We need an electric wet tile cutter on its own stand, with the cutting head sliding over the tile, for tilers who work in other people's homes. Large-format floors are now mostly 600 mm tiles, and hand cutters snap the thick ones badly. It should cut a 600 mm tile through in one pass, up to 30 mm thick straight and 25 mm thick at a 45 degree bevel. Upright and 45 degrees must come back without measuring. They also want to repeat a width or a diagonal. It has to take the 200 mm discs with a 25.4 mm bore that every shop stocks, and those like 25 to 35 m/s at the rim. Pushing the idle head should take less than 20 N.

There's a 230 V, 50 Hz, 10 A socket on site but often no tap, so it must carry its own water and put at least 3 litres a minute on the disc. Make it IP54, and it must not restart by itself after a power cut. The tile should lie 650 to 800 mm above the floor, and floors are rarely flat. People lean on these things, so allow 250 N anywhere on the table without it tipping or bending.

One person brings it in from the van and puts it away: 45 kg at most, dry, and no longer than 1,250 mm when folded. It should park standing on its end. We plan 3,000 a year, and it has to leave the factory for about €240, or the price in the shop won't work.

# The design

## What a 600 mm tile asks of the stroke

A 200 mm disc with its centre 93 mm above the tile's underside is √(100² − 63²) = 78 mm wide to each side at the top of a 30 mm tile. At 45° and 25 mm it is 85 mm. The spindle must therefore start 685 mm behind the fence. It starts at 692 mm and stops 16 mm short of the fence, a stroke of 676 mm. There a new disc passes the tile's lower edge by √(100² − 93²) − 16 = 21 mm, and one worn to 190 mm still reaches it.

The other loads are 250 N on the table, a head of about 11 kg (the motor alone is 6.9 kg), and that head hanging on its lock when the saw stands on end.

## Move the disc, and tilt all that carries it

| Choice | Taken | Why the other loses |
|---|---|---|
| Feed | head moves on a rail | a moving tile sweeps about 1,240 mm before any frame, wheel or handle is added |
| Bevel | the whole bridge tilts about an axis near the table | a pivot up at the rail, 176 mm above the disc's foot, swings that foot 176 × sin 45° = 124 mm sideways |
| Guide | own aluminium extrusion, rollers inside | bought profiled guides strain €240; round bars lie open to the slurry |
| Drive | disc on the motor shaft | a belt gains depth that isn't needed, and adds pulleys in the spray |
| Tray | folded and welded steel | a 900 mm moulding needs a large tool for 3,000 a year, and the tray carries the bridge |
| Stand | four folding legs on the tray | a loose trestle is a second thing to carry |

The rail's length follows: 676 mm of stroke, 146 mm of motor bracket and two 39 mm buffers make 900 mm.

The tilt axis lies in the disc's plane, 12 mm under the mats' top. The disc crosses the mat 12 mm further over at 45° than upright, so a 24 mm gap between two tables serves both.

## Disc, motor and depth of cut

A two-pole motor at 2,950 rpm gives π × 0.2 × 2950/60 = 30.9 m/s. A four-pole motor would give half. At 800 W that is 26 N at the rim, less the motor's losses. The motor's cowl has a radius of 57 mm, so 93 − 57 = 36 mm of tile passes under it. The bridge leans so that the motor rises in a bevel cut.

Two dished flanges, 56 mm across, grip the disc. The M12 nut is left-handed, so cutting drag tightens it. The guard swings up by 90° once one thumb screw is out.

## A rail that keeps its tracks dry

The rail is 134 × 66 mm and, but for two 6 mm key holes, open only below. Plain pads with friction of 0.2 would drag about 22 N under the 11 kg head, which is more than the allowance, so it rolls. Four acetal rollers of about 30 mm on ball bearings carry it. Two of them are grooved and follow a ridge; the plain pair takes up width errors. Two more bearings just under the roof stop the head lifting. Two sprung pins press on the rail's sides and brake the head a little.

An indicator reaches over the rail between two stop blocks. They limit the cut, and pushed together they lock the head. About 1 N·m on an M6 knob clamps with 1/(0.2 × 0.006) ≈ 830 N. Two faces at a friction of 0.15 then hold about 250 N, against 110 N of head. Jolts and creep in the nylon blocks are still to be tested.

## Angles that come back

Each end of the rail is bolted to a pressed steel plate that turns on the tray's end wall. A lever clamps it to a fixed support. Adjustable screws set 0° and 45°.

On the fence, one knob locks the angle rule's position and its angle, from 0 to 90°. Millimetre scales run to both sides.

## Tray, tables and legs

The tray is 420 × 896 mm and its floor falls 1° to the drain. Three crossbars carry the tables. Between bars 252 mm apart, 250 N bends the wide table by 250 × 252/4 = 15,750 N·mm, about 50 MPa in its folded edges. At a corner, 53 mm past the last bar, one edge takes 250 × 53 = 13,250 N·mm where a notch leaves it 14.5 mm deep: about 140 MPa, all that DC01 is sure to bear. The edges must be notched less or made thicker.

The legs are 40 × 25 × 1.5 mm tube, splayed both ways. A sprung pin locks each one open or folded. A 56 mm arm between pivot and tab takes sideways load: 90 N at the foot puts 90 × 625/56 ≈ 1 kN on the tab and about 35 MPa in the tube. One foot screws up and down for uneven floors.

Two 110 mm wheels at one end and a tube handle at the other let one person roll it.

## Water and mains

A submersible pump in a slotted basket feeds a 6 mm bore tube to a nozzle at the disc, and the water drains back. The tube and the pump's cord cross to the head in one arched conduit.

A two-pole no-volt switch prevents a restart. Its coil is fed through the motor's thermal cut-out. The tray, bridge and head are earthed, and the mains cord has a residual current device.

## Materials and processes at 3,000 a year

| Pieces | Material | Process | What it asks |
|---|---|---|---|
| Tray, walls, tables, supports | DC01, 1.2–2 mm | laser, brake, weld, powder coat | inside radius of one thickness, corner reliefs |
| Leg, wheel and motor brackets | S355, 3 mm | laser, brake, powder coat | holes clear of bends |
| Tilt plates | DC01, 3 mm | press, pierce, zinc | shallow sloped ribs, slots cut after forming |
| Rail, fence bars, slider | 6063-T6 | extrude, saw, anodise | even walls, screw ports |
| Legs, handle | S235 tube | saw or bend, drill | stock sections |
| Axle, bushes, flanges | 11SMnPb30 | turn, broach the inner flange, zinc | simple bores and shoulders |
| Lock pins | C10C | cold head, harden | small collar |
| Guard, grip, stops | PA6-GF30 | injection mould | even walls, draft |
| Wheels, caps, basket, bumper | PP | injection mould | cored, even walls |
| Rollers | acetal | injection mould | bearing snaps in |
| Mats, buffers, flap | EPDM | extrude or mould | small undercuts only |

Painted mild steel in place of stainless, the rail in one extrusion and the direct drive all serve the €240.

Bought in: motor, capacitor, switch, pump, disc, 626 bearings, spring plungers, clamping levers, glands and standard fasteners. The short screws of the rail, supports, fence mount and handle sit on spring washers and are set in thread locker, because the motor shakes them.

## Order of assembly

1. Weld tray, walls, crossbars and leg brackets; leak-test and coat.
2. Fit legs, pins, wheels and handle.
3. Fit plug, basket, pump, tables and supports.
4. Build the head: bracket, carriage, motor, flanges, disc, guard.
5. Slide head and stops into the rail, with the sprung pins pressed in, bolt on the tilt plates, set the hold-down bearings.
6. Mount the bridge, then the fence; lay hose and cables; set the stops; test earthing and water.

## Check against the brief

- **600 mm tile, 30 mm straight, 25 mm at 45°:** met; 36 mm and at least 30 mm pass under the head. At 45° a 600 mm tile of 25 mm clears the disc at the start by 7 mm. Support is missed: a part wider than 444 mm has its centre beyond the tray's edge, 222 mm from the cut, and tips off unless held. A side support must be added.
- **Repeatable 0° and 45°, widths, diagonals:** the angles are met by the stops. Diagonals are met by the rule, but can't be longer than about 600 mm, so a 600 mm tile isn't split corner to corner in one pass. Would that do for the buyer? The full 849 mm would make the saw longer than 1,250 mm. Widths are met only in part: the rule holds strips up to about 135 mm, the scales read from 50 to 210 mm, and wider pieces must be marked out. A stop that pulls out to 300 mm from the disc must be added; the smaller part of a 600 mm tile is never wider. How it slides and locks beside the rule has to be worked out. For a bevel the rule must first be slid outward, clear of the guard. A 45° cut lies 12 mm from the scales' zero, which the user must allow for.
- **Disc and rim speed:** met, 30.9 m/s.
- **Head under 20 N:** estimated at 0.5 N for the rollers alone; the bearings' seals and the conduit add to it, to be tested. On its rollers alone it would run off on a slope; the stop blocks hold it only between cuts, and one foot can't level the table. Two sprung pins on the carriage press on the rail's sides with 20 N each and add 2 × 20 × 0.2 = 8 N of drag, enough up to 3° with a third to spare (110 × sin 3° = 5.8 N). That leaves 11 N for the seals and conduit on the level but only 20 − 0.5 − 8 − 5.8 = 5.7 N uphill, and both push and hold are to be tested, the hold with the motor running.
- **Socket and no restart:** met; (800 + 35)/230 = 3.6 A before power factor.
- **IP54:** to be tested.
- **3 l/min:** to be tested; the estimate is 3.2 to 3.45. The pump has 3 m of head, because one with 2.5 m would give 2.9 to 3.15 and might just miss: 2.9 × √(3/2.5) = 3.2. To fit the basket it may be no larger than 80 × 56 × 62 mm, which its supplier has still to confirm.
- **Own water:** met; filled to the pump's top, the tray holds about 418 × 892 × 57 mm = 21 litres.
- **Tile height:** met, 727 mm.
- **Uneven floors:** the screw foot stops rocking within 3.75 mm up and 18 mm down.
- **250 N on the table:** it can't tip, as the feet stand at least 215 mm from the centre line and the tables end at 178 mm. Strength has no margin at the tables' corners until their edges are stiffened, and is then to be tested.
- **45 kg and 1,250 mm:** met, 39 kg and about 1,095 mm.
- **Parks on end:** met only against a wall. The bumper is 111 mm long and ends level with the wheels, so the saw stands plumb. On one of 58 mm it would lean 10°, and about 17 N at the handle would lift a wheel. Plumb, its weight is estimated to lie 100 mm inside the line from a wheel to the bumper's corner, so 39 × 9.81 × 100/1,093 = 35 N at the handle tips it. A knock can still do that. The saw needs a wider foot there, and its width and fixing have to be worked out.
- **€240:** not costed; parts, labour and tooling have to be added up before release.

Also unsettled: the water tube bends on about four diameters above the pump, tighter than a hose likes, and needs an elbow there. The jet wets one side of the disc; cutting tests must show whether it needs a second outlet. The splash flap brushes the fence at 45°; it is rubber and bends there as it does over a tile, but its wear is to be tested. The leg brackets' lock holes are unhardened and may wear against the hardened pins; if repeated folding wears them, they need hard bushes.

Open points, not yet in the model that follows:

- pull-out stop, side support, stiffer table edges, an elbow for the water tube, and a wider foot to stand on end: they hold up its release
- the buyer's answer on diagonals: so does this, as a longer cut needs a longer rail

design.py (build123d, millimetres) builds the pieces and their assembly, and ends with product, the parts list, where each made piece names the folder of its shop programs. Its other words: bodies: what moves as one, the first standing still; joins: how the copies of a body hold; joints: a tree, each at 0 in the pose drawn; stops: copies that meet at the end of a range; couples: gears, screws, belts and cables; springs: their two ends; cables: drawn only; order: each copy with the way it comes from, and how far; show: about six seconds of the product at work; carries: the load of its use; yearly: how many are made in a year; spec: the ratings, loads, sizes and flows of such a product. Part 1 of 3:

FILE: design.py
"""Wet tile cutter: a sliding head on a tilting bridge, over a water tray on folding legs.
x runs across the tray toward the disc's side, y from the wheels to the fence."""
from functools import cache
from math import cos, dist, radians, sin, tan

from build123d import *


TRAY_T, THIN, SHEET, PLATE = 1.2, 1.5, 2, 3  # steel gauges; bends have an inside radius of one thickness
CLEAR = {4: 4.5, 5: 5.5, 6: 6.6, 8: 9, 20: 20.5}  # holes for screws
CLINCH_HOLE = 8.7  # for an M6 self-clinching nut
WASHER = {6: (12, 6.4, 1.6), 8: (16, 8.4, 1.6)}  # outside, bore and thickness
LOCK_WASHER = {4: (7.6, 4.1, 0.9), 6: (11.8, 6.1, 1.6), 8: (14.8, 8.1, 2)}  # pressed flat under short screws; on paint they lie on a plain washer
WALL, DRAFT = 3, 1  # mouldings
BARB = 0.4  # on soft plugs and the nozzle's spout

# Tray, tables and fence
RIM_Z, TRAY_W, TRAY_L, TRAY_DEEP, FALL = 725, 420, 896, 84, 1  # the floor falls toward the drain
SIDE_RIM, END_RIM = 22, 26
DRAIN, DRAIN_D, PLUG_EYE, TRAY_EARTH, LEAD_CLIP = (60, -395), 24.5, 24, (-176, 14), (-195, -400)
RIM_HOLES = [(80, 14), (150, 14)]  # in the rear rim; the drain plug's chain hangs in the first
BEAM_Y, BEAM_H = 358, 36  # stiffens the floor over the front leg brackets
TABLE_L, TABLE_Y, TABLE_TOP, TABLE_DEEP = 610, 32, -1, 19  # heights count from the rim
NARROW, WIDE = (31, 171), (-178, 7)  # the tables' edges
BAR_PITCH, BAR_TOP, BAR_LAP = 252, -11, -15.5  # crossbars, half-lapped with the tables
HOOK_SLOT, HOOK_LIFT, HOOK_RUN = (-21, -29), 1, 7  # a table is lifted over a lip and drawn forward to unhook it
BARS = [TABLE_Y + k * BAR_PITCH for k in (-1, 0, 1)]
MAT_W, MAT_T, MAT_RIBS = 46, 3, 8  # the mats are laid in extruded strips
FENCE_Y, FENCE_W, FENCE_H, GROOVE_Y, NUT_Z = 345, 36, 25, 12, 13
NEAR_BAR, FAR_BAR = (30, 260), (-210, -16)
MOUNT_SCREW = (198, 398)
ANGLE_X, ANGLE_SCREW, ANGLE_BOLT = 120, 45, 25
RULE_X, RULE_L, RULE_R, RULE_SLOT, RULE_EDGE, RULE_H = 44, 212, 66, 44, 24, 26
RULE_BUSH = (7, 5.2, 2.5)  # the pivot screw is tight on it and leaves the rule, or the guard, free
FENCE_SCALE_L, SCALE_W, SCALE_T, TICK = 160, 10, 1, 1

# Stand
LEG_W, LEG_D, LEG_WALL, LEG_R = 25, 40, 1.5, 3
HIP_X, HIP_Y, HIP_Z, INSET = 206, 428, 609, 30  # the front legs stand further in, to fold past the rear ones
RAKE, SPLAY, TOE, FOLD = 12, 5, 1, 102  # TOE opens the brackets, so that the folded legs lie parallel
LEG_GAP, BACK = 0.2, LEG_D / 2 + 0.1  # BACK: from the pivot to the flange that the leg leans on
BRACKET_SIDE, BRACKET_END, BRACKET_LOW = 62, 82, 58
FORK_W, FORK_L, FORK_PLAY = 30, 12, 0.4  # a tab of the bracket holds the open leg against the cheek
LEG_SLEEVE = (12, 8.2, LEG_W - 2 * LEG_WALL - 0.2)  # takes the pivot bolt's squeeze
LOCK_R, PIN_D, PIN_LAND, PIN_CONE = 40, 10, 2.9, 2.2
PIN_BODY, PIN_TAIL, PIN_PUSH, PIN_BACK = 7, 5, 5.6, 4
SPRING_D, SPRING_WIRE, SPRING_L = 9.6, 0.8, LEG_GAP + LEG_W - LEG_WALL - PIN_BACK
LEG_BORE, PIN_PLAY, SOLE, SHORT_LEG, FOOT_PLATE = 8.3, 0.4, 4, 39, 10
PAD_SCREW = (-62, -46)
WHEEL_D, WHEEL_W, WHEEL_HUB, CAP_D, TREADS = 110, 30, 23, 84, 12
AXLE_D, JOURNAL, AXLE_X, AXLE_OUT, AXLE_UP = 14, 10, 178, 60, -19
CAP_SEAT, CAP_BEAD, CAP_LIP = CAP_D / 2 - 1.5, 0.5, 3  # the cap snaps behind a lip, sloped so that it strips from the mould
WHEEL_X = AXLE_X + PLATE + 2.3
CLIP_X = WHEEL_X + WHEEL_HUB + 0.3
WHEEL_BOLTS = [(160, 4), (160, -24)]
HANDLE_X, HANDLE_UP, HANDLE_OUT, HANDLE_D, HANDLE_WALL, HANDLE_R = 118, 18, 70, 20, 1.5, 40

# Bridge: places on the tilt plates count from the pivot
DISC_X, PIVOT_Z, TILT = 12, 715, 45
RAIL_L, RAIL_W, RAIL_H, RAIL_X, RAIL_Z = 900, 134, 66, -94, 181
TRACK_X, TRACK_Z, ROOF, RIDGE = 56, 15, 46.5, 3  # inside the rail
PORTS, PORT_CORE, PORT_DEEP = [(-TRACK_X, 7.5), (TRACK_X, 7.5), (0, 52)], 6.8, 22
KEY_HOLE = 6  # a hex key reaches the hold-down bearings through the rail's walls
SLOT_X, SLOT_LIP, SCALE_X, SCALE_L = -36, 3, -12, 660
EMBOSS, LEVER_R, LEVER_A, BUSH_R, BUSH_A, BUSH_D, BUSH_BORE, BUSH_L = 4, 155, 144, 110, 152, 14, 8.2, 20
SUPPORT_W, SUPPORT_TOP_W, SUPPORT_H, SUPPORT_SCREW, SUPPORT_FOOT, SUPPORT_LIP = 102, 84, 96, 28, 19, 13
WELD_NUT_HOLE = 10.5  # for the collar of a DIN 929 M8 nut
LUG_X, LUG_Y, LUG_OUT, TAB_Y, TAB_OUT = -96, 122, 10, -54, 8
HOSE_SCREWS, HOSE_X, HOSE_TOP, HOSE_OUT = [(-137, 135), (-116, 135)], -184, 146, 18
CORD_GRIP, CORD_HOLE = (-161, 15), (12.7, 11.4)  # hole with two flats, for a strain relief bushing
BUMPER_Y, BUMPER_L, BUMPER_SCREW = 187, 111, 17  # the bumper ends level with the wheels, so that the saw stands plumb on its end
BRIDGE_EARTH = (RAIL_X, 168)
KNOB_INSERT, GUARD_INSERT = (7, 6, 12), (6, 5, 8)  # outside, thread and length
STOP_W, STOP_L, STOP_H, KNOB_D, KNOB_H, KNOB_SKIRT = 20, 30, 9, 24, 32, 3

# Head: places count from the disc's centre
HEAD_Y, SPINDLE_Z = -14, 820
DISC_D, DISC_BORE, DISC_T, FLANGE_D, FLANGE_RIM, FLANGE_T = 200, 25.4, 2, 56, 6, 8
SEAT_D, SEAT_FLATS, SPINDLE_D, FLANGE_RECESS = 14, 12, 12, 1.5
FACE_X, TOP_Z, REAR_Y, FRONT_Y, END_X = -16, 63, -64, 82, -232  # the motor bracket's outside
FACE_LOW, CHEEK_H = -37, 76  # the face plate's lower edge, and the cheeks' depth at it
MOTOR_D, MOTOR_L, COWL_L, MOTOR_PCD, REGISTER = 114, 213, 50, 75, (60, 2.5)  # IEC 63 B14 flange, four M5
BOX_X, BOX_L, BOX_H, BOX_Y, LID_H = -198, 168, 84, 86, 9  # the box carries the switch out past the front plate
GASKET_T, GASKET_GAP = 3, 2  # closed-cell EPDM foam, squeezed by a third
CARRIAGE_Y, CARRIAGE_W, CARRIAGE_L, ROLLER_PITCH, ROLLER_D = 14, 88, 176, 75, 30
BEARING_D, BEARING_W = 19, 6  # seat of a 626 bearing
KEEPER_Y, KEEPER_HOLE, KEEPER_T = 38, 7.5, 5  # the hold-down bearings' screws float in the carriage
DRAG_Z, DRAG_BODY, DRAG_TIP = 40, (-3.5, 18.5), 4  # sprung pins brake the head on the rail's sides, below the key holes
MID_Y, GRIP_X, GRIP_Y, GRIP_SPAN, GRIP_H, GRIP_W, GRIP_T = 21, -223, 17, 106, 80, 17, 22
FINGER_X, FINGER_W, FINGER_ROOT, FINGER_SCREW = -184, 20, 40, 47
EAR, HEAD_EARTH, TUBE_SLOT = (-252, 11), (-150, 48), (-146, 44)
BUFFER_X, BUFFER_Z, BUFFER_L, BUFFER_HOLE = -72, 28, 39, 12  # 70 Shore A; they stop the head before its bracket reaches the hose plate
NOZZLE, NOZZLE_SCREW, CLIP_AT = (-74, 45), 11, (-80, 47)
GUARD_R, GUARD_FACE_R, GUARD_W, GUARD_LOW, TAIL_Y, TAIL_W = 120, 108, 42, 28, 149, 32
GUARD_SCREW, FLAP_BOLT, GUARD_DENT = (118, 4), (4, 16), (-19, 12)
CROWN, RIBBED, CREASES = (57, 123), (150, 170), (18, 61, 86)
GUARD_PIVOT, GUARD_SWING, SKIRT_FROM, SKIRT_END = (-113, -19), 90, 40, -9  # the skirt laps the back plate, and is both stops
FLAP_T, LEVER_L = 3, 52
BASKET, BASKET_L, BASKET_W, BASKET_H, BASKET_WALL = (-130, -372), 112, 82, 82, 2
STUD_X, STUD_FOOT, STUD_SEAT = 47, 1, 3.5  # the basket's weld stud
PUMP_L, PUMP_W, PUMP_H, SPONGE_T = 80, 56, 62, 12
TUBE_D, SPOUT_D, CONDUIT_D = 8, 6.8, 21  # the spouts take a water tube of 6 mm bore

LOW = (Align.CENTER, Align.CENTER, Align.MIN)
HIGH = (Align.CENTER, Align.CENTER, Align.MAX)
CUT = Mode.SUBTRACT
FLIP = Rot(180, 0, 0)


def polar(r, angle):
    return r * cos(radians(angle)), r * sin(radians(angle))


def facing(origin, z, x=None):
    return Location(Plane(origin, x_dir=x, z_dir=z))


LEVER_AT, BUSH_AT = polar(LEVER_R, LEVER_A), polar(BUSH_R, BUSH_A)
BUSH_END = polar(BUSH_R, BUSH_A + TILT)
SUPPORT_X, SUPPORT_Y = LEVER_AT[0], RIM_Z - PIVOT_Z
SUPPORT_NUTS = [LEVER_AT, BUSH_AT, (2 * SUPPORT_X - BUSH_AT[0], BUSH_AT[1])]
MOTOR_SCREWS = [polar(MOTOR_PCD / 2, 45 + 90 * k) for k in range(4)]
CARRIAGE_SCREWS = [(x, y) for x in (-22, 22) for y in (-50, 50)]
LID_SCREWS = [(i * (BOX_L / 2 - 6), j * (BOX_H / 2 - 6)) for i in (-1, 0, 1) for j in (-1, 1)]
ROLLER_Z = PIVOT_Z + RAIL_Z + TRACK_Z + ROLLER_D / 2 - 0.02 - SPINDLE_Z - TOP_Z  # over the bracket; the tyres flatten by 0.02
KEY_Z = ROOF - BEARING_D / 2
KEEPER_Z = PIVOT_Z + RAIL_Z + KEY_Z - 0.05 - SPINDLE_Z - TOP_Z
SPACER_D, SPACER_BORE, SPACER_L = 10, 6.2, TRACK_X - BEARING_W / 2 - CARRIAGE_W / 2
FINGER_H = PIVOT_Z + RAIL_Z + RAIL_H + 5 - SPINDLE_Z - TOP_Z

# Frames that pieces are placed in
RIM = Pos(0, 0, RIM_Z)
FLOOR = Pos(0, 0, -TRAY_DEEP) * Rot(FALL, 0, 0)
ENDS = (1, -1)  # rear, front: their pieces are mirror images
PLATES = {s: facing((DISC_X, -s * RAIL_L / 2, PIVOT_Z), (0, -s, 0), (s, 0, 0)) for s in ENDS}
WALLS = {s: facing((0, -s * TRAY_L / 2, RIM_Z), (0, s, 0), (-s, 0, 0)) for s in ENDS}
HIPS = {s: Rot(0, 0, 90 - 90 * s) * Pos(0, -HIP_Y, HIP_Z) * Rot(-RAKE, 0, 0) for s in ENDS}
CORNERS = [(1, 1), (1, -1), (-1, -1), (-1, 1)]  # end and hand; the last leg has the levelling screw
BACKS = {(s, h): HIPS[s] * Pos(h * (HIP_X - INSET * (s < 0)), 0, 0) * Rot(0, -h * SPLAY, 0) for s, h in CORNERS}
LEGS = {(s, h): BACKS[s, h] * Pos(-h * PLATE, PLATE - BACK) * Rot(0, 0, -h * TOE) * Pos(h * PLATE, BACK - PLATE) for s, h in CORNERS}
RAIL = facing((DISC_X + RAIL_X, 0, PIVOT_Z + RAIL_Z), (0, -1, 0), (1, 0, 0))
HEAD = Pos(DISC_X, HEAD_Y, SPINDLE_Z)
SPINDLE = HEAD * facing((0, 0, 0), (1, 0, 0), (0, 1, 0))
CARRIAGE = HEAD * Pos(RAIL_X, CARRIAGE_Y, TOP_Z)
MOTOR = SPINDLE * Pos(0, 0, FACE_X - PLATE)
BOX_FACE = facing((BOX_Y, 0, BOX_X - FACE_X + PLATE), (1, 0, 0), (0, 0, -1))
GUARD = SPINDLE * Pos(0, 0, FACE_X + SHEET)
HINGE = GUARD * Pos(GUARD_PIVOT)
FLAP = GUARD * facing((TAIL_Y, *FLAP_BOLT), (1, 0, 0), (0, 0, -1))
GRIP = HEAD * facing((GRIP_X, GRIP_Y, TOP_Z), (1, 0, 0), (0, 1, 0))
FENCE = facing((0, FENCE_Y, RIM_Z + PLATE), (1, 0, 0), (0, 1, 0))
RULE = Pos(RULE_X, FENCE_Y + GROOVE_Y, RIM_Z + PLATE + FENCE_H)
SUMP = RIM * FLOOR * Pos(*BASKET, TRAY_T)


def shape(*corners):
    """A flat face through corners (x, y) or (x, y, radius)."""
    with BuildSketch() as sketch:
        Polygon(*[c[:2] for c in corners], align=None)
        for x, y, radius in (c for c in corners if len(c) == 3):
            fillet(sketch.vertices().sort_by_distance((x, y, 0))[0], radius)
    return sketch.face()


def both(*corners):
    """The corners, and their mirror images across the y axis."""
    return [*corners, *[(-c[0], *c[1:]) for c in corners[::-1] if c[0]]]


def panel(plane, t, *corners):
    """Adds a flat of sheet metal."""
    extrude(plane * shape(*corners), t, dir=plane.z_dir)


def fold(plane, t, a, b, way=1, angle=90):
    """Adds a bend at the edge a-b, outside on its left, up (1) or down (-1). Gives the flange's plane: x from a, y from the bend."""
    a, b, up = plane.from_local_coords(a), plane.from_local_coords(b), plane.z_dir
    along = (b - a).normalized()
    axis = Axis(a + up * (2 * t if way > 0 else -t), along * way)
    revolve(Face(Wire.make_polygon([a, b, b + up * t, a + up * t])), axis, angle)
    return Plane(Vertex(a).rotate(axis, angle).center(), x_dir=along, z_dir=up.rotate(Axis((0, 0, 0), along * way), angle))


def flange(plane, t, a, b, high, way=1, r=2):
    """Adds a bend and a plain flange, so high outside."""
    face, long = fold(plane, t, a, b, way), (Vector(b) - Vector(a)).length
    panel(face, t, (0, 0), (long, 0), (long, high - 2 * t, r), (0, high - 2 * t, r))
    return face


def holes(plane, d, *points, deep=8):
    """Cuts holes through a wall that lies at the plane."""
    for point in points:
        add(plane * Pos(point) * Solid.make_cylinder(d / 2, 2 * deep, Plane.XY.offset(-deep)), mode=CUT)


def turned(*profile):
    """A solid of revolution about z, from corners (radius, z)."""
    with BuildPart() as part:
        revolve(Plane.XZ * shape(*profile), Axis.Z)
    return part.part


@cache
def tube(outside, bore, long):
    return turned((bore / 2, 0), (outside / 2, 0), (outside / 2, long), (bore / 2, long))


def handed(part, hand):
    return part if hand > 0 else part.mirror(Plane.YZ)


def ribbed_plug(wide, deep, start, end, ribs):
    """A soft plug for a hollow of that size, with a barbed rib at each height."""
    with BuildPart() as plug:
        with BuildSketch(Plane.XY.offset(start)):
            RectangleRounded(wide - 0.1, deep - 0.1, 2)
        extrude(amount=end - start, taper=0.5)
        for z in ribs:
            with BuildSketch(Plane.XY.offset(z)):
                RectangleRounded(wide + 2 * BARB, deep + 2 * BARB, 2 + BARB)
            extrude(amount=3, taper=15)
    return plug.part


def arc_slot(radius, start, end, wide):
    with BuildSketch() as sketch:
        SlotArc(Edge.make_circle(radius, start_angle=start, end_angle=end), wide)
    return sketch.face()


def two_flats(d, flats):
    with BuildSketch() as sketch:
        Circle(d / 2)
        Rectangle(d, flats, mode=Mode.INTERSECT)
    return sketch.face()


def engrave(ticks, top):
    """Cuts a scale's ticks, each from a to b, into the face at that height."""
    starts = [facing((*a, top), (0, 0, -1), Vector(b) - Vector(a)) * Pos(0, -0.1) for a, b in ticks]
    add([start * Solid.make_box(dist(a, b), 0.2, 0.3) for start, (a, b) in zip(starts, ticks)], mode=CUT)


# ---- Tray and tables


def make_tray():
    half, end = TRAY_W / 2 - 2 * TRAY_T, TRAY_L / 2 - SHEET - 0.1
    floor = Plane(FLOOR)
    with BuildPart() as tray:
        panel(floor, TRAY_T, (0, -end), (half, -end), (half, end), (0, end))
        side = fold(floor, TRAY_T, (half, end), (half, -end))
        front, rear = (tuple(side.to_local_coords(Vector(TRAY_W / 2, y, -2 * TRAY_T)))[:2] for y in (end, -end))
        panel(side, TRAY_T, (0, 0), (2 * end, 0), rear, front)
        rim, wide = fold(side, TRAY_T, front, rear), SIDE_RIM - 2 * TRAY_T
        notches = [(end - y + dy, w) for y in BARS for dy, w in ((12, wide), (12, wide - 9), (-12, wide - 9), (-12, wide))]
        panel(rim, TRAY_T, (0, 0), (2 * end, 0), (2 * end, wide), *notches, (0, wide))
        holes(Plane.XY, CLINCH_HOLE, MOUNT_SCREW)
        mirror(about=Plane.YZ)
        holes(floor, DRAIN_D, DRAIN)
        holes(Plane.XY, CLEAR[4], LEAD_CLIP)
    return tray.part


def make_end_wall(end):
    half, low, rim = TRAY_W / 2, TRAY_DEEP + end * TRAY_L / 2 * tan(radians(FALL)), TRAY_W / 2 - SIDE_RIM - 0.5
    with BuildPart() as wall:
        panel(Plane.XY, SHEET, *both((half, -2 * SHEET), (half, -round(low, 1), 3)))
        flange(Plane.XY, SHEET, (-rim, -2 * SHEET), (rim, -2 * SHEET), END_RIM)
        inward = SUPPORT_FOOT - (RAIL_L - TRAY_L) / 2
        holes(Plane.XZ, CLINCH_HOLE, *[(-end * (DISC_X + SUPPORT_X + x), inward) for x in (-SUPPORT_SCREW, SUPPORT_SCREW)], deep=3)
        holes(Plane.XY, CLEAR[6], (-end * DISC_X, PIVOT_Z - RIM_Z), deep=3)
        if end > 0:
            holes(Plane.XZ, 4, (-TRAY_EARTH[0], TRAY_EARTH[1]), deep=3)  # the earth screw's thread and its lug's seat stay bare
            holes(Plane.XZ, CLEAR[4], *[(-x, y) for x, y in RIM_HOLES], deep=3)
    return wall.part


@cache
def make_crossbar():
    half, low, ear = TRAY_W / 2 - TRAY_T - 0.2, -36, -3.5
    slots = [x + way * THIN / 2 for edges in (WIDE, NARROW) for x, way in zip(edges, (1, -1))]
    notches = [(x + dx, z) for x in slots for dx, z in ((-1.2, BAR_TOP), (-1.2, BAR_LAP), (1.2, BAR_LAP), (1.2, BAR_TOP))]
    with BuildPart() as bar:
        panel(Plane.XY, SHEET, (-half, low), (-half, ear), (-192, ear, 2), (-186, BAR_TOP), *notches, (186, BAR_TOP), (192, ear, 2), (half, ear), (half, low))
        flange(Plane.XY, SHEET, (half, low), (-half, low), 16)
        with Locations([(x, sum(HOOK_SLOT) / 2) for x in slots]):
            Box(2.6, HOOK_SLOT[0] - HOOK_SLOT[1], 3 * SHEET, mode=CUT)
    return bar.part


def make_floor_beam():
    half = TRAY_W / 2 - TRAY_T - 0.2
    with BuildPart() as beam:  # water drains through the notch
        panel(Plane.XY, PLATE, *both((0, 8), (12, 8, 4), (16, 0), (half, 0, 3), (half, BEAM_H, 2)))
    return beam.part


def make_table(edges):
    x, y, deep = (edges[1] - edges[0]) / 2 - 2 * THIN, TABLE_L / 2 - 2 * THIN, TABLE_DEEP - 2 * THIN
    lap, top = TABLE_TOP - BAR_LAP - 2 * THIN, Plane.XY.offset(-THIN)
    upper, lower = (TABLE_TOP - z - 2 * THIN for z in HOOK_SLOT)
    tongue = [(14, deep), (10, lower - 1), (-4.5, lower - 1), (-4.5, upper + HOOK_LIFT + 0.4), (1.5, upper + HOOK_LIFT + 0.4)]
    seat = [(1.5, lap), (-1.5, lap), (-1.5, lap + HOOK_LIFT), (-HOOK_RUN - 2, lap + HOOK_LIFT), (-HOOK_RUN - 2, deep)]
    hooks = [(k * BAR_PITCH + dy, h) for k in (1, 0, -1) for dy, h in tongue + seat]  # they point to the wheels, so a parked saw keeps its tables
    with BuildPart() as table:
        panel(top, THIN, *both((x, y), (x, -y)))
        for s in (1, -1):
            side = fold(top, THIN, (s * x, s * y), (s * x, -s * y), -1)
            panel(side, THIN, (0, 0), (2 * y, 0), (2 * y, deep, 2), *[(y - s * at, h) for at, h in hooks[::-s]], (0, deep, 2))
            flange(top, THIN, (-s * x, s * y), (s * x, s * y), TABLE_DEEP, -1)
    return table.part


@cache
def make_mat():
    pitch = MAT_W / MAT_RIBS
    ribs = [(MAT_W / 2 - pitch * k - dx, z) for k in range(MAT_RIBS) for dx, z in ((0.6, 1.8), (1.1, MAT_T), (pitch - 1.1, MAT_T), (pitch - 0.6, 1.8))]
    with BuildPart() as mat:
        extrude(shape((-MAT_W / 2, 1.8), (-MAT_W / 2, 0), (MAT_W / 2, 0), (MAT_W / 2, 1.8), *ribs), TABLE_L / 2, both=True)
    return mat.part

def make_drain_plug():
    r = DRAIN_D / 2 + 0.6  # the hole squeezes the wall by 15%, and a bead catches under the floor
    with BuildPart() as plug:
        add(turned((0, -7), (r - 1.2, -7, 1), (r + 0.3, -1.5), (r, -0.5), (r + 1.4, 14, 1), (r - 2.6, 14), (r - 4.3, -3, 1), (0, -3)))
        panel(Plane.XY.offset(11), 3, (r - 2.4, -6), (PLUG_EYE + 6, -6, 5), (PLUG_EYE + 6, 6, 5), (r - 2.4, 6))  # the pull
        holes(Plane.XY.offset(14), 4, (PLUG_EYE, 0))
    return plug.part


def basket_body(wall):
    with BuildPart() as body:
        with BuildSketch(Plane.XY.offset(wall)):
            RectangleRounded(BASKET_L - 2 * wall, BASKET_W - 2 * wall, 6 - wall)
        extrude(amount=BASKET_H - wall, taper=-DRAFT)
    return body.part


def basket_slots():
    with BuildSketch(Plane.XZ) as slots:
        with Locations((0, 28)), GridLocations(11, 0, 7, 1):
            SlotOverall(40, 4, rotation=90)
    return slots.sketch


def make_basket():
    with BuildPart() as basket:
        add(basket_body(0))
        add(basket_body(BASKET_WALL), mode=CUT)
        extrude(basket_slots(), BASKET_W, both=True, mode=CUT)
        with Locations((STUD_X, 0)):  # a stud in the tray's floor holds it
            Cylinder(5, STUD_SEAT, align=LOW)
            Cylinder(3.1, STUD_FOOT + 0.1, align=LOW, mode=CUT)
            Cylinder(CLEAR[4] / 2, STUD_SEAT, align=LOW, mode=CUT)
    return basket.part

def make_sponge():
    with BuildPart() as sponge:
        with BuildSketch():
            RectangleRounded(88, 52, 3)
        extrude(amount=SPONGE_T)
    return sponge.part


# ---- Fence


def make_fence_mount():
    half, front, rear, lip = TRAY_W / 2, FENCE_Y + 1, 414, TRAY_W / 2 - SIDE_RIM - 3
    left, right, back = -2, 40, 400  # the notch lets the disc pass at every tilt, also with the buffer squeezed
    with BuildPart() as mount:
        panel(Plane.XY, PLATE, (-half, front, 3), (left, front), (left, back, 3), (right, back, 3), (right, front), (half, front, 3), (half, rear, 3), (-half, rear, 3))
        flange(Plane.XY, PLATE, (-lip, rear), (lip, rear), 18, -1)
        holes(Plane.XY, CLEAR[6], *both(MOUNT_SCREW))
        holes(Plane.XY, CLINCH_HOLE, *both(*[(ANGLE_X + x, MOUNT_SCREW[1]) for x in (-ANGLE_SCREW, ANGLE_SCREW)]))
    return mount.part


@cache
def make_fence_angle():
    half, screw = ANGLE_SCREW + 15, MOUNT_SCREW[1] - FENCE_Y - FENCE_W
    with BuildPart() as angle:
        panel(Plane.XY, SHEET, *both((half, 2 * SHEET), (half, screw + 11, 4)))
        flange(Plane.XY, SHEET, (half, 2 * SHEET), (-half, 2 * SHEET), FENCE_H - 2, r=4)
        holes(Plane.XY, CLEAR[6], *both((ANGLE_SCREW, screw)))
        holes(Plane.XZ, CLEAR[5], *both((ANGLE_BOLT, NUT_Z)))
    return angle.part


FENCE_VOID = [(2.5, 2.5), (33.5, 2.5), (33.5, 6.2), (23.5, 6.2), (23.5, 12.5), (2.5, 12.5)]


def fence_section():
    w, h = FENCE_W, FENCE_H
    groove = [(GROOVE_Y + x, h + z) for x, z in both((4.2, 0), (4.2, -3), (7.7, -3), (7.7, -10))]
    nut_slot = [(w + y, NUT_Z + z) for z, y in both((-2.8, 0), (-2.8, -2.5), (-4.2, -2.5), (-4.2, -10))]
    recess = [(w - 7.5 + x, h + z) for x, z in both((SCALE_W / 2 + 0.4, 0), (SCALE_W / 2 + 0.4, -SCALE_T))]
    with BuildSketch() as section:
        add(shape((0, 0, 0.5), (w, 0, 0.5), *nut_slot, (w, h, 0.5), *recess, *groove, (0, h, 0.5)))
        add(shape(*[(*c, 1) for c in FENCE_VOID]), mode=CUT)
    return section.face()


def make_fence_bar(ends, mitre):
    with BuildPart() as bar:
        extrude(fence_section(), ends[1] - ends[0], dir=(0, 0, 1))
        if mitre:  # lets the tilted disc pass
            split(bisect_by=Plane((0, 0, 0), z_dir=(0, -tan(radians(mitre)), 1)))
    return bar.part


def make_fence_cap(hand):
    with BuildPart() as cap:
        notch = [(GROOVE_Y + x, FENCE_H + z) for x, z in both((8, 0), (8, -10.3))]
        panel(Plane.XY, 2, (0, 0, 1), (FENCE_W, 0, 1), (FENCE_W, FENCE_H, 1), *notch, (0, FENCE_H, 1))
        (left, low), (right, top) = FENCE_VOID[0], FENCE_VOID[4]
        void = Plane(((left + right) / 2, (low + top) / 2), x_dir=(1, 0, 0), z_dir=(0, 0, -1))
        add(void * ribbed_plug(right - left, top - low, 0, 9, (2, 5.5)))
        extrude(void.offset(9) * shape(*both((8.5, 3, 1), (8.5, -3, 1))), 9, dir=(0, 0, 1), taper=DRAFT, mode=CUT)
    return handed(cap.part, hand)


def scale_ticks(long):
    return [((x - long / 2, SCALE_W / 2 - 0.8), (x - long / 2, -2.5 if x % 10 == 0 else 0 if x % 5 == 0 else 2)) for x in range(TICK, long, TICK)]


@cache
def make_scale(long):
    with BuildPart() as strip:
        Box(long, SCALE_W, SCALE_T, align=LOW)
        engrave(scale_ticks(long), SCALE_T)
    return strip.part


SLIDER_ENDS = (-10, RULE_R + 22)


def slider_section():  # the rule's ticks are read against the groove along its top
    return shape(*both((0, -0.8), (0.4, -0.3), (4, -0.3, 0.4), (4, -3), (7.5, -3, 0.4), (7.5, -9.6, 0.4)))


def make_slider():
    with BuildPart() as slider:
        extrude(Plane.YZ.offset(SLIDER_ENDS[0]) * slider_section(), SLIDER_ENDS[1] - SLIDER_ENDS[0], dir=(1, 0, 0))
        holes(Plane.XY, 5, (0, 0), deep=12)
        holes(Plane.XY, 6, (RULE_SLOT, 0), deep=12)
    return slider.part


RULE_TICKS = [(polar(RULE_R - 1, -a), polar(RULE_R - (9 if a % 15 == 0 else 5), -a)) for a in range(0, 91, 5)]


def make_rule():
    edge = 2 * SHEET - RULE_EDGE
    with BuildPart() as rule:
        with BuildSketch():
            Circle(RULE_R)
            Rectangle(RULE_R, RULE_R, align=(Align.MIN, Align.MAX), mode=Mode.INTERSECT)
            add(shape((edge, -RULE_L), (1, -RULE_L, 8), (1, 0), (RULE_R, 0), (RULE_R, 14, 6), (edge, 14, 10)))
            add(arc_slot(RULE_SLOT, -89.6, -0.4, CLEAR[6]), mode=CUT)  # its ends stop the stud at 0 and 90 degrees
            Circle(RULE_BUSH[0] / 2 + 0.1, mode=CUT)
        extrude(amount=SHEET)
        flange(Plane.XY, SHEET, (edge, -RULE_L), (edge, -GROOVE_Y - 4), RULE_H, -1)
        engrave(RULE_TICKS, SHEET)
    return rule.part


def make_rule_bush():
    return tube(*RULE_BUSH)


# ---- Stand: a leg's pieces count from its pivot, x outward and z up the leg

LEG_MID, LEG_TOP = -LEG_GAP - LEG_W / 2, 19
LEG_NOSE = [(11, LEG_TOP - 1, 17.5), (LEG_D / 2 + 1, -2)]  # rounded to turn in the bracket; the tube stays closed up to the pivot


def ground(height):
    """The level plane at that height, as a leg sees it, with its origin on the leg's axis."""
    level = Plane(LEGS[1, 1].inverse() * Pos(0, 0, height))
    return level.shift_origin(Axis((LEG_MID, 0, 0), (0, 0, 1)))


def make_leg_bracket(end, hand):
    frame = LEGS[end, 1]
    floor = Plane(frame.inverse() * RIM * FLOOR)

    def top(x, y):  # where a flange meets the tray's floor
        return floor.intersect(Axis((x, y, 0), (0, 0, 1))).Z - 0.3

    heel, bend = PLATE - BACK, top(-PLATE, -BACK - PLATE)
    with BuildPart() as bracket:
        panel(Plane.YZ, PLATE, (heel, -BRACKET_LOW), (BRACKET_SIDE, -BRACKET_LOW, 30), (BRACKET_SIDE, top(0, BRACKET_SIDE)), (heel, bend))
        back = fold(Plane.YZ, PLATE, (heel, -BRACKET_LOW), (heel, bend), -1, 90 - TOE)
        wide = BRACKET_END - PLATE
        near = LEG_GAP + LEG_W + FORK_PLAY - PLATE
        far, root = near + FORK_W, 2 * PLATE
        relief = [(0, far + PLATE), (root, far + PLATE), (root, near - PLATE), (0, near - PLATE)]
        panel(back, PLATE, (0, 0), (bend + BRACKET_LOW, 0), (top(-BRACKET_END, -BACK - PLATE) + BRACKET_LOW, wide), (0, wide, 18), *relief)
        panel(fold(back, PLATE, (root, near), (root, far), -1), PLATE, (0, 0), (FORK_W, 0), (FORK_W, FORK_L, 4), (2, FORK_L), (0, FORK_L - 5))
        holes(Plane.YZ, LEG_BORE, (0, 0))
        holes(Plane.YZ, PIN_D + PIN_PLAY, polar(LOCK_R, -90), polar(LOCK_R, FOLD - 90))
        leaning, level = (Plane(frame.inverse() * f * Location(Plane.XZ.offset(BACK))) for f in (BACKS[end, 1], HIPS[end]))
        holes(leaning, 4, PAD_SCREW)
        if end > 0:
            holes(level, CLEAR[6], *WHEEL_BOLTS)
        else:
            holes(level, CLEAR[8], (HANDLE_X, HANDLE_UP))
    return handed(bracket.part, hand)


@cache
def make_leg(hand, height=SOLE):
    with BuildPart() as leg:
        with BuildSketch(Plane.XY.offset(LEG_TOP)), Locations((LEG_MID, 0)):
            RectangleRounded(LEG_W, LEG_D, LEG_R)
            RectangleRounded(LEG_W - 2 * LEG_WALL, LEG_D - 2 * LEG_WALL, LEG_R - LEG_WALL, mode=CUT)
        extrude(amount=-700)
        split(bisect_by=ground(height))
        extrude(Plane.YZ * shape(*both(*LEG_NOSE, (LEG_NOSE[-1][0], -700))), 2 * LEG_W, both=True, mode=Mode.INTERSECT)
        holes(Plane.YZ, LEG_BORE, (0, 0), deep=30)
        holes(Plane.YZ, PIN_TAIL + PIN_PLAY, (0, -LOCK_R), deep=30)
        holes(Plane.YZ, PIN_D + PIN_PLAY, (0, -LOCK_R))
    return handed(leg.part, hand)


def sole_plane(height):
    """A level plane, counted from the end of the leg's tube."""
    return Plane(Pos(-ground(SOLE).origin) * Location(ground(height)))


@cache
def make_foot(hand):
    wide, deep = LEG_W - 2 * LEG_WALL, LEG_D - 2 * LEG_WALL
    with BuildPart() as foot:
        with BuildSketch(Plane.XY.offset(6)):
            RectangleRounded(LEG_W + 0.4, LEG_D + 0.4, LEG_R)
        extrude(amount=-18, taper=DRAFT)
        split(bisect_by=sole_plane(SOLE), keep=Keep.BOTTOM)
        add(ribbed_plug(wide, deep, -6, 18, (7, 10.5, 14)))
        split(bisect_by=sole_plane(0))
        with BuildPart(mode=CUT):
            with BuildSketch(Plane.XY.offset(18)):
                RectangleRounded(wide - 6, deep - 6, 2)
            extrude(amount=-30, taper=DRAFT)
            split(bisect_by=sole_plane(WALL))
    return handed(foot.part, hand)


def make_foot_plate():
    with BuildPart() as plate:
        with BuildSketch():
            RectangleRounded(LEG_W, LEG_D + 1, LEG_R)
            Circle(5, mode=CUT)
        extrude(amount=-FOOT_PLATE)
    return plate.part


PIN_STEP = PIN_PUSH - PIN_BACK - SPRING_L  # this shoulder meets the leg's inner wall
PIN_CLIP, PIN_GROOVE, PIN_GROOVE_W = -LEG_GAP - LEG_W, 4, 0.75  # groove for a DIN 6799 clip
PIN_PROFILE = [(0, PIN_CLIP - 3), (PIN_TAIL / 2, PIN_CLIP - 3), (PIN_TAIL / 2, PIN_STEP), (PIN_BODY / 2, PIN_STEP), (PIN_BODY / 2, -PIN_BACK), (PIN_D / 2, -PIN_BACK),
               (PIN_D / 2, PIN_LAND), (0.5, PIN_LAND + PIN_CONE), (0, PIN_LAND + PIN_CONE)]


@cache
def make_lock_pin():
    with BuildPart() as pin:  # a finger presses the nose into its hole; as the leg swings, the flat cone pushes it on
        add(turned(*PIN_PROFILE))
        add(Pos(0, 0, PIN_CLIP - PIN_GROOVE_W) * tube(PIN_D, PIN_GROOVE, PIN_GROOVE_W), mode=CUT)
    return pin.part


def make_leg_sleeve():
    return tube(*LEG_SLEEVE)


def make_lock_spring():
    return tube(SPRING_D, SPRING_D - 2 * SPRING_WIRE, SPRING_L)


@cache
def make_pad(hand):
    x, y, lip = -BRACKET_END, -BRACKET_LOW, 2.7
    with BuildPart() as pad:
        outline = shape((-37, y - lip, 1), (-37, -51, 3), (-67, -32, 3), (x - lip, -32, 1), (x - lip, y - lip, 18 + lip))
        extrude(outline, WALL, dir=(0, 0, 1), taper=DRAFT)
        extrude(outline, PLATE, dir=(0, 0, -1), taper=DRAFT)
        extrude(shape((0, y - 0.2), (0, 0), (x - 0.2, 0), (x - 0.2, y - 0.2, 18)), PLATE, dir=(0, 0, -1), mode=CUT)
        holes(Plane.XY, CLEAR[4], PAD_SCREW)
    return handed(pad.part, hand)


def make_wheel_bracket(hand):
    top, low, heel = 14, -34, AXLE_X - PLATE
    with BuildPart() as bracket:
        panel(Plane.XY, PLATE, (146, low, 4), (heel, low), (heel, top), (146, top, 4))
        arm = fold(Plane.XY, PLATE, (heel, top), (heel, low))
        eye = (top - AXLE_UP, AXLE_OUT - 2 * PLATE)
        with BuildSketch(arm):
            with Locations(eye):
                Circle(12)
            Polygon((0, 0), (top - low, 0), (top - low, 8), (eye[0] + 11.7, eye[1] + 2), (eye[0] - 11.2, eye[1] + 4), (0, 8), align=None)
        extrude(amount=PLATE)
        holes(arm, JOURNAL + 0.3, eye)
        holes(Plane.XY, CLEAR[6], *WHEEL_BOLTS)
    return handed(bracket.part, hand)


AXLE_END, CLIP_GROOVE = CLIP_X + 3.5, (8, 1.1)  # groove for a DIN 6799 clip


def make_axle():
    r, groove, wide = JOURNAL / 2, CLIP_GROOVE[0] / 2, CLIP_GROOVE[1]
    end = [(AXLE_D / 2, AXLE_X), (r, AXLE_X), (r, CLIP_X), (groove, CLIP_X), (groove, CLIP_X + wide), (r, CLIP_X + wide), (r, AXLE_END - 0.5), (r - 0.5, AXLE_END), (0, AXLE_END)]
    return turned(*end, *[(x, -z) for x, z in end[::-1]])


@cache
def make_wheel():
    r, mid, seat, bore = WHEEL_D / 2, WHEEL_W / 2, CAP_SEAT, JOURNAL / 2 + 0.1
    with BuildPart() as wheel:
        add(turned((bore, mid), (bore + 0.15, 0), (8, 0), (8.3, mid - 1.5), (r - 4.6, mid - 1.5, 1), (r - 4.2, 0), (r - 0.5, 0, 2), (r, mid), (r - 0.5, WHEEL_W, 2), (r - 4.2, WHEEL_W),
                   (r - 4.6, mid + 1.5, 1), (seat + 2.9, mid + 1.5), (seat + 2.6, WHEEL_W), (seat + 0.1, WHEEL_W), (seat + 0.1, WHEEL_W - CAP_LIP + 0.4),
                   (seat + 0.2 + CAP_BEAD, WHEEL_W - CAP_LIP - 0.2), (seat + CAP_BEAD, mid + 1.5, 1), (8.2, mid + 1.5), (8, WHEEL_HUB), (bore + 0.08, WHEEL_HUB)))
        with BuildSketch(Plane.XY.offset(mid - 1.5)), PolarLocations(29.5, TREADS):
            Rectangle(45, 2.2)
        extrude(amount=2.5 - mid, taper=DRAFT)
        with BuildSketch(Plane.XY.offset(mid + 1.5)), PolarLocations(47, TREADS, 180 / TREADS):
            Rectangle(10, 1.8)
        extrude(amount=mid - 2, taper=DRAFT)
        for z, way, start in ((WHEEL_W, -1, 180 / TREADS), (0, 1, 0)):  # staggered notches in the tread
            with BuildSketch(Plane.XY.offset(z)), PolarLocations(r + 1.3, TREADS, start):
                Rectangle(6.4, 6.4, rotation=45)
            extrude(amount=13 * way, taper=11, mode=CUT)
    return wheel.part


@cache
def make_wheel_cap():
    r, seat = CAP_D / 2, CAP_SEAT
    with BuildPart() as cap:
        add(turned((0, 0), (0, WALL), (r - 0.1, WALL, 1), (r, 0), (seat, 0), (seat, -CAP_LIP - 0.1), (seat + CAP_BEAD, -CAP_LIP - 0.1), (seat - 0.4, -7), (seat - 1.6, -7), (seat - 1.8, 0, 1)))
        with BuildSketch(Plane.XY.offset(WALL)):  # the star of pockets
            for turn in (0, 180):
                for pocket in (((0, 2), (19, 19), (-19, 19)), ((14, 0), (33, -17), (40, 0), (33, 17)), ((-30, 24), (30, 24), (20, 40), (-20, 40))):
                    add(Rot(0, 0, turn) * shape(*pocket))
            Circle(r - 4, mode=Mode.INTERSECT)
        extrude(amount=-1.2, mode=CUT)
    return cap.part


def make_handle():
    with BuildPart() as handle:
        with BuildLine(Plane.XZ):
            FilletPolyline(*both((HANDLE_X, 0), (HANDLE_X, HANDLE_OUT)), radius=HANDLE_R)
        with BuildSketch(), Locations((HANDLE_X, 0)):
            Circle(HANDLE_D / 2)
            Circle(HANDLE_D / 2 - HANDLE_WALL, mode=CUT)
        sweep()
    return handle.part


# ---- Bridge


@cache
def make_support():
    low, top = 2 * SHEET, SUPPORT_H - 2 * SHEET
    foot, head = SUPPORT_W / 2 - 2 * SHEET, SUPPORT_TOP_W / 2 - 2 * SHEET
    face = Plane.XY.offset(-SHEET)
    with BuildPart() as support:
        panel(face, SHEET, *both((foot, low), (head, top)))
        flange(face, SHEET, (foot, low), (-foot, low), END_RIM + 2, -1)
        flange(face, SHEET, (-head, top), (head, top), SUPPORT_LIP, -1)
        flange(face, SHEET, (head, top), (foot, low), SUPPORT_LIP, -1)
        flange(face, SHEET, (-foot, low), (-head, top), SUPPORT_LIP, -1)
        lever, *bushes = [(x - SUPPORT_X, y - SUPPORT_Y) for x, y in SUPPORT_NUTS]
        holes(Plane.XY, CLEAR[8], lever, deep=3)
        holes(Plane.XY, WELD_NUT_HOLE, *bushes, deep=3)
        holes(Plane.XZ, CLEAR[6], *both((SUPPORT_SCREW, -SUPPORT_FOOT)), deep=3)
    return support.part


@cache
def make_support_rib():
    half, low, top = 11, 5, SUPPORT_H - 5
    with BuildPart() as rib:
        panel(Plane.XY, SHEET, *both((half, low), (half, top)))
        flange(Plane.XY, SHEET, (half, top), (half, low), 11)
        flange(Plane.XY, SHEET, (-half, low), (-half, top), 11)
        holes(Plane.XY, WELD_NUT_HOLE, (0, LEVER_AT[1] - SUPPORT_Y), deep=3)
    return rib.part


def sector(inner, outer, start, end, r):
    with BuildSketch() as sketch:
        with BuildLine():
            a, b = CenterArc((0, 0), inner, start, end - start), CenterArc((0, 0), outer, start, end - start)
            Line(a @ 0, b @ 0)
            Line(a @ 1, b @ 1)
        make_face()
        fillet(sketch.vertices(), r)
    return sketch.face()


@cache
def plate_form():
    """The pressed sheet of a tilt plate, before it is trimmed: a raised field and clover, with a boot and a band sunk into the field."""
    field = shape((-190, -59, 9), (-15, -59, 9), (3, -41, 9), (3, -19, 9), (-17, 1, 9), (-34, 3, 9), (-57, 26, 9), (-57, 125, 9), (-190, 125, 10))
    clover = Pos(RAIL_X, RAIL_Z) * shape(*both((0, 31, 14), (28, 58, 12), (59, 58, 18), (59, 29, 10), (38, 8, 14), (59, -15, 8), (59, -35, 10)))
    with BuildSketch() as boot:
        add(shape((-76, 105), (-76, 24, 8), (-44, -8, 8), (-25, -10, 7), (-15, -20, 7), (-15, -38, 7), (-23, -46, 7), (-130, -46), (-130, 105)))
        Circle(BUSH_R + 13, mode=Mode.INTERSECT)
        fillet([boot.vertices().sort_by_distance(p)[0] for p in ((-76, 105, 0), (-130, -46, 0))], 6)
    band = sector(LEVER_R - 14, LEVER_R + 14, LEVER_A - 7, LEVER_A + TILT + 6, 7)
    run, skew = 5, PLATE / 2 * tan(radians(22.5))  # the slopes stand at 45 degrees
    low, high = skew - EMBOSS / 2, skew + EMBOSS / 2
    slope = shape((-run, 0), (low, 0, 2 * PLATE), (high, EMBOSS, PLATE), (run, EMBOSS), (run, EMBOSS + PLATE), (-low, EMBOSS + PLATE, 2 * PLATE), (-high, PLATE, PLATE), (-run, PLATE))
    with BuildPart() as form:
        with Locations((RAIL_X, 92)):
            Box(280, 380, PLATE, align=LOW)
        for face, raised in ((field, 1), (clover, 1), (boot.face(), 0), (band, 0)):
            path = face.outer_wire()
            start = path.edges().sort_by(SortBy.LENGTH)[-1]
            inward = (start % 0.5).cross(Vector(0, 0, 1))
            inward *= 1 if face.is_inside(start @ 0.5 + inward) else -1
            section = Plane(start @ 0.5, x_dir=inward * (2 * raised - 1), z_dir=inward.cross(Vector(0, 0, 2 * raised - 1))) * slope
            extrude(Face(path.offset_2d(run)), 10, both=True, mode=CUT)
            add(Solid.sweep(section, path))
            extrude(Pos(0, 0, EMBOSS * raised) * Face(path.offset_2d(-run)), PLATE, dir=(0, 0, 1))
    return form.part


TILT_TICKS = [(polar(BUSH_R - 9, BUSH_A + a), polar(BUSH_R - (18 if a % 15 == 0 else 14), BUSH_A + a)) for a in range(0, TILT + 1, 5)]


def plate_outline():
    left, right, top = RAIL_X - RAIL_W / 2 - 1, RAIL_X + RAIL_W / 2 + 1, RAIL_Z + RAIL_H
    return shape((-198, -66, 6), (-12, -66, 4), (11, -43, 4), (11, 12, 7), (-31, 12, 4), (-49, 29, 4), (-49, 130, 4), (right, 155, 4), (right, top - 3, 3),
                 (RAIL_X, top + 7, 380), (left, top - 3, 3), (left, 155, 4), (-198, 120, 4))


def plate_slots():
    return [arc_slot(LEVER_R, LEVER_A - 2, LEVER_A + TILT + 1.5, CLEAR[8]), arc_slot(BUSH_R, BUSH_A - 9, BUSH_A + TILT + 1, BUSH_D + 1)]


PIVOT_D = 9
RAIL_BOLTS = [(RAIL_X + x, RAIL_Z + z) for x, z in PORTS]
BUMPER_SCREWS = [(RAIL_X + x, BUMPER_Y) for x in (-BUMPER_SCREW, BUMPER_SCREW)]


def make_tilt_plate(end):
    with BuildPart() as plate:
        add(plate_form())
        extrude(plate_outline(), 10, both=True, mode=Mode.INTERSECT)
        for slot in plate_slots():
            extrude(slot, 10, both=True, mode=CUT)
        holes(Plane.XY, PIVOT_D, (0, 0))
        holes(Plane.XY, CLEAR[8], *RAIL_BOLTS)
        if end > 0:
            holes(Plane.XY, 4, BRIDGE_EARTH, *BUMPER_SCREWS, *HOSE_SCREWS)
        else:
            engrave(TILT_TICKS, PLATE)
    return handed(plate.part, end)

def make_stop_lug():
    with BuildPart() as lug:
        panel(Plane.XY, PLATE, *both((8, 2 * PLATE), (8, 30, 2)))
        flange(Plane.XY, PLATE, (8, 2 * PLATE), (-8, 2 * PLATE), LUG_OUT + 8)
        holes(Plane.XZ, 5, (0, LUG_OUT), deep=4)
    return lug.part


def make_stop_tab():
    with BuildPart() as tab:
        panel(Plane.XY, PLATE, *both((12, -TAB_OUT), (12, 7, 4)))
        holes(Plane.XY, 5, (0, 0))
    return tab.part


PIVOT_GAP = (RAIL_L - TRAY_L) / 2
PIVOT_PROFILE = [(3.1, -PIVOT_GAP), (7, -PIVOT_GAP), (7, -0.2), (PIVOT_D / 2 - 0.1, -0.2), (PIVOT_D / 2 - 0.1, PLATE + 0.2), (3.1, PLATE + 0.2)]


def make_pivot_bush():
    return turned(*PIVOT_PROFILE)


def make_stop_bush():
    return tube(BUSH_D, BUSH_BORE, BUSH_L)


def make_pointer():
    with BuildPart() as pointer:
        panel(Plane.XY, THIN, (-8, -8, 7), (3, -8, 4), (9, -4), (9, 4), (3, 8, 4), (-8, 8, 7))
        reach = BUSH_L - THIN - PLATE - 0.7  # its finger reaches in to the ticks
        panel(fold(Plane.XY, THIN, (9, 4), (9, -4), -1), THIN, (0, 0), (8, 0), (8, 7), (4.4, reach), (3.6, reach), (0, 7))
        holes(Plane.XY, 8.4, (0, 0))
    return pointer.part

def make_hose_plate():
    top, face = HOSE_TOP - 2 * SHEET, Plane.XY.offset(-SHEET)
    with BuildPart() as plate:
        panel(face, SHEET, (-231, top - 19, 2), (-109, top - 19, 2), (-109, top, 2), (-231, top, 2))
        flange(face, SHEET, (HOSE_X - 16, top), (CORD_GRIP[0] + 12, top), HOSE_OUT + 13, -1, 10)
        holes(Plane.XY, CLEAR[4], *HOSE_SCREWS)
        holes(Plane.XZ.offset(-HOSE_TOP), CLEAR[20], (HOSE_X, -HOSE_OUT), deep=3)
        extrude(Plane.XZ.offset(-HOSE_TOP) * Pos(CORD_GRIP[0], -CORD_GRIP[1]) * two_flats(*CORD_HOLE), 3, both=True, mode=CUT)
    return plate.part


def rail_section():
    w, h, t, lip = RAIL_W / 2, RAIL_H, 2.5, TRACK_X - 7
    slot = [(SLOT_X + x, h + z) for x, z in both((3.3, 0), (3.3, -SLOT_LIP), (5.3, -SLOT_LIP), (5.3, -7.8))]
    recess = [(SCALE_X + x, h + z) for x, z in both((SCALE_W / 2 + 0.4, 0), (SCALE_W / 2 + 0.4, -SCALE_T))]
    inside = both((-lip, 0, 2), (-lip, TRACK_Z, 1), (WALL - w, TRACK_Z, 1), (WALL - w, ROOF, 1))
    void = [(45, h - t), (w - WALL, h - 7, 1), (w - WALL, ROOF + t, 1), (6.5, ROOF + t, 1), (6.5, 55, 2), (1.5, 59, 2), (1.5, h - t - 0.5, 1)]
    with BuildSketch() as section:
        add(shape((w, 0, 2), (w, h - 5, 4), (46, h), *recess, *slot, (-46, h), (-w, h - 5, 4), (-w, 0, 2), *inside))
        add(shape(*void), mode=CUT)
        add(shape(*[(-c[0], *c[1:]) for c in void]), mode=CUT)
        add(shape(*[(SLOT_X + x, h + z, *r) for x, z, *r in both((7.8, -2), (7.8, -10.3, 2))]))
        add(shape(*slot), mode=CUT)
        with Locations((-TRACK_X, TRACK_Z + 0.1)):
            Circle(RIDGE - 0.1)  # the guide rollers ride on this
        with Locations(PORTS):
            Circle(PORT_CORE / 2, mode=CUT)
            Rectangle(3.4, 8, align=(Align.CENTER, Align.MAX), mode=CUT)
    return section.face()


def make_rail():
    with BuildPart() as rail:
        extrude(rail_section(), RAIL_L / 2, both=True)
        for s in ENDS:
            holes(Plane.XY.offset(s * RAIL_L / 2), 8, *PORTS, deep=PORT_DEEP)
            holes(Plane.YZ.offset(s * RAIL_W / 2), KEY_HOLE, (KEY_Z, 0), deep=WALL + 1)
    return rail.part


@cache
def make_stop_block():
    with BuildPart() as block:
        with BuildSketch():
            RectangleRounded(STOP_W, STOP_L, 3)
        extrude(amount=STOP_H, taper=DRAFT)
        with BuildSketch():
            RectangleRounded(STOP_W - 5, STOP_L - 5, 1)
        extrude(amount=STOP_H - 2.5, taper=DRAFT, mode=CUT)
        Cone(5.5, 5.7, STOP_H, align=LOW)
        Cone(CLEAR[6] / 2 + 0.1, CLEAR[6] / 2, STOP_H, align=LOW, mode=CUT)
        with BuildSketch(), GridLocations(0, STOP_L - 2.5, 1, 2):
            Rectangle(6.2, 2.5)  # tongues in the rail's slot
        extrude(amount=-2)
    return block.part


@cache
def make_stop_knob():
    r = KNOB_D / 2
    with BuildPart() as knob:  # moulded round a knurled M6 insert; the core pin is thinner than its thread's bore
        top, seat, deep = KNOB_H - 2.5, KNOB_INSERT[0] / 2, KNOB_INSERT[2]
        add(turned((seat, 0), (5.7, 0), (6, top, 0.8), (r - 3.2, top, 1), (r - 2.8, KNOB_SKIRT), (r, KNOB_SKIRT), (r - 0.4, KNOB_H, 3), (0, KNOB_H), (0, top), (2.2, top), (2.4, deep), (seat, deep)))
        with PolarLocations(r + 1, 12, 15), Locations((0, 0, 1)):
            Cone(1.7, 2.1, KNOB_H, align=LOW, mode=CUT)
    return knob.part


def bumper_body(wall):
    outline = shape(*both((13, 25, 4), (19, 30, 5), (39, 30, 8), (39, 13, 5), (35, 7, 4), (35, -11, 4), (39, -17, 5), (39, -29, 7)))
    with BuildPart() as body:
        extrude(Face(outline.outer_wire().offset_2d(-wall)) if wall else outline, BUMPER_L - wall, dir=(0, 0, 1))
        draft(body.faces().sort_by(Axis.Z)[1:-1], Plane.XY, 0.6)
        fillet(body.edges().group_by(Axis.Z)[-1], 3 - wall)
    return body.part


def make_bumper():
    screws = both((BUMPER_SCREW, 0))
    with BuildPart() as bumper:
        add(bumper_body(0))
        add(bumper_body(2.5), mode=CUT)
        with Locations(screws):
            Cone(7, 8.6, BUMPER_L - 1, align=LOW)
            with Locations((0, 0, WALL)):
                Cone(5, 6.6, BUMPER_L - WALL, align=LOW, mode=CUT)
        holes(Plane.XY, CLEAR[4], *screws)
        for z, x in ((20, 34.3), (38, 33.6)):  # steps in the side channels
            with BuildSketch(Plane.XY.offset(z)), Locations(both((x + 2, -2))):
                Rectangle(4, 14)
            extrude(amount=BUMPER_L - z, taper=-0.6, mode=CUT)
    return bumper.part


# ---- Head


def make_carriage():
    x, y = CARRIAGE_W / 2 - 2 * PLATE, CARRIAGE_L / 2
    with BuildPart() as carriage:
        panel(Plane.XY, PLATE, *both((x, y), (x, -y)))
        for s in (1, -1):
            flange(Plane.XY, PLATE, (s * x, s * y), (s * x, -s * y), KEEPER_Z + 8, r=5)
        holes(Plane.XY, CLEAR[6], *CARRIAGE_SCREWS)
        holes(Plane.YZ, 6.2, *both((ROLLER_PITCH, ROLLER_Z)), deep=CARRIAGE_W)
        holes(Plane.YZ, 8, (0, DRAG_Z), deep=CARRIAGE_W)  # threads of the sprung pins
        for s in (1, -1):
            holes(Plane.YZ.offset(s * CARRIAGE_W / 2), KEEPER_HOLE, (s * KEEPER_Y, KEEPER_Z))
    return carriage.part


@cache
def make_keeper_arm():
    """The nut of a hold-down bearing. Its eye lies round the next roller's nut, so that one key sets the bearing to the rail's roof."""
    eye = (ROLLER_PITCH - KEEPER_Y, ROLLER_Z - KEEPER_Z)
    with BuildPart() as arm:
        with BuildSketch():
            SlotCenterPoint(Vector(eye) / 2, eye, 14)
            with Locations(eye):
                Circle(10.5)
                Circle(6.5, mode=CUT)
            Circle(3, mode=CUT)
        extrude(amount=KEEPER_T)
    return arm.part


ROLLER_W, ROLLER_LIP, ROLLER_SEAT, ROLLER_BEAD = 10, 16, BEARING_D - 0.08, 0.3  # the bearing snaps in behind the bead


@cache
def make_roller(grooved):
    r, half, seat = ROLLER_D / 2 - 0.5 * grooved, ROLLER_W / 2, ROLLER_SEAT / 2
    with BuildPart() as roller:
        add(turned((ROLLER_LIP / 2, -half), (r, -half), (r, half - 0.5), (r - 0.5, half), (seat, half), (seat - ROLLER_BEAD, half - 1), (seat - ROLLER_BEAD, BEARING_W / 2 + 0.1),
                   (seat, BEARING_W / 2 + 0.1), (seat, -BEARING_W / 2), (ROLLER_LIP / 2, -BEARING_W / 2)))
        if grooved:
            Torus(ROLLER_D / 2, RIDGE, mode=CUT)
    return roller.part


def make_spacer():
    return tube(SPACER_D, SPACER_BORE, SPACER_L)


CARRIAGE_HOLES = [(RAIL_X + x, CARRIAGE_Y + y) for x, y in CARRIAGE_SCREWS]
FINGER_SCREWS = [(FINGER_X, MID_Y + y) for y in (-FINGER_SCREW, FINGER_SCREW)]
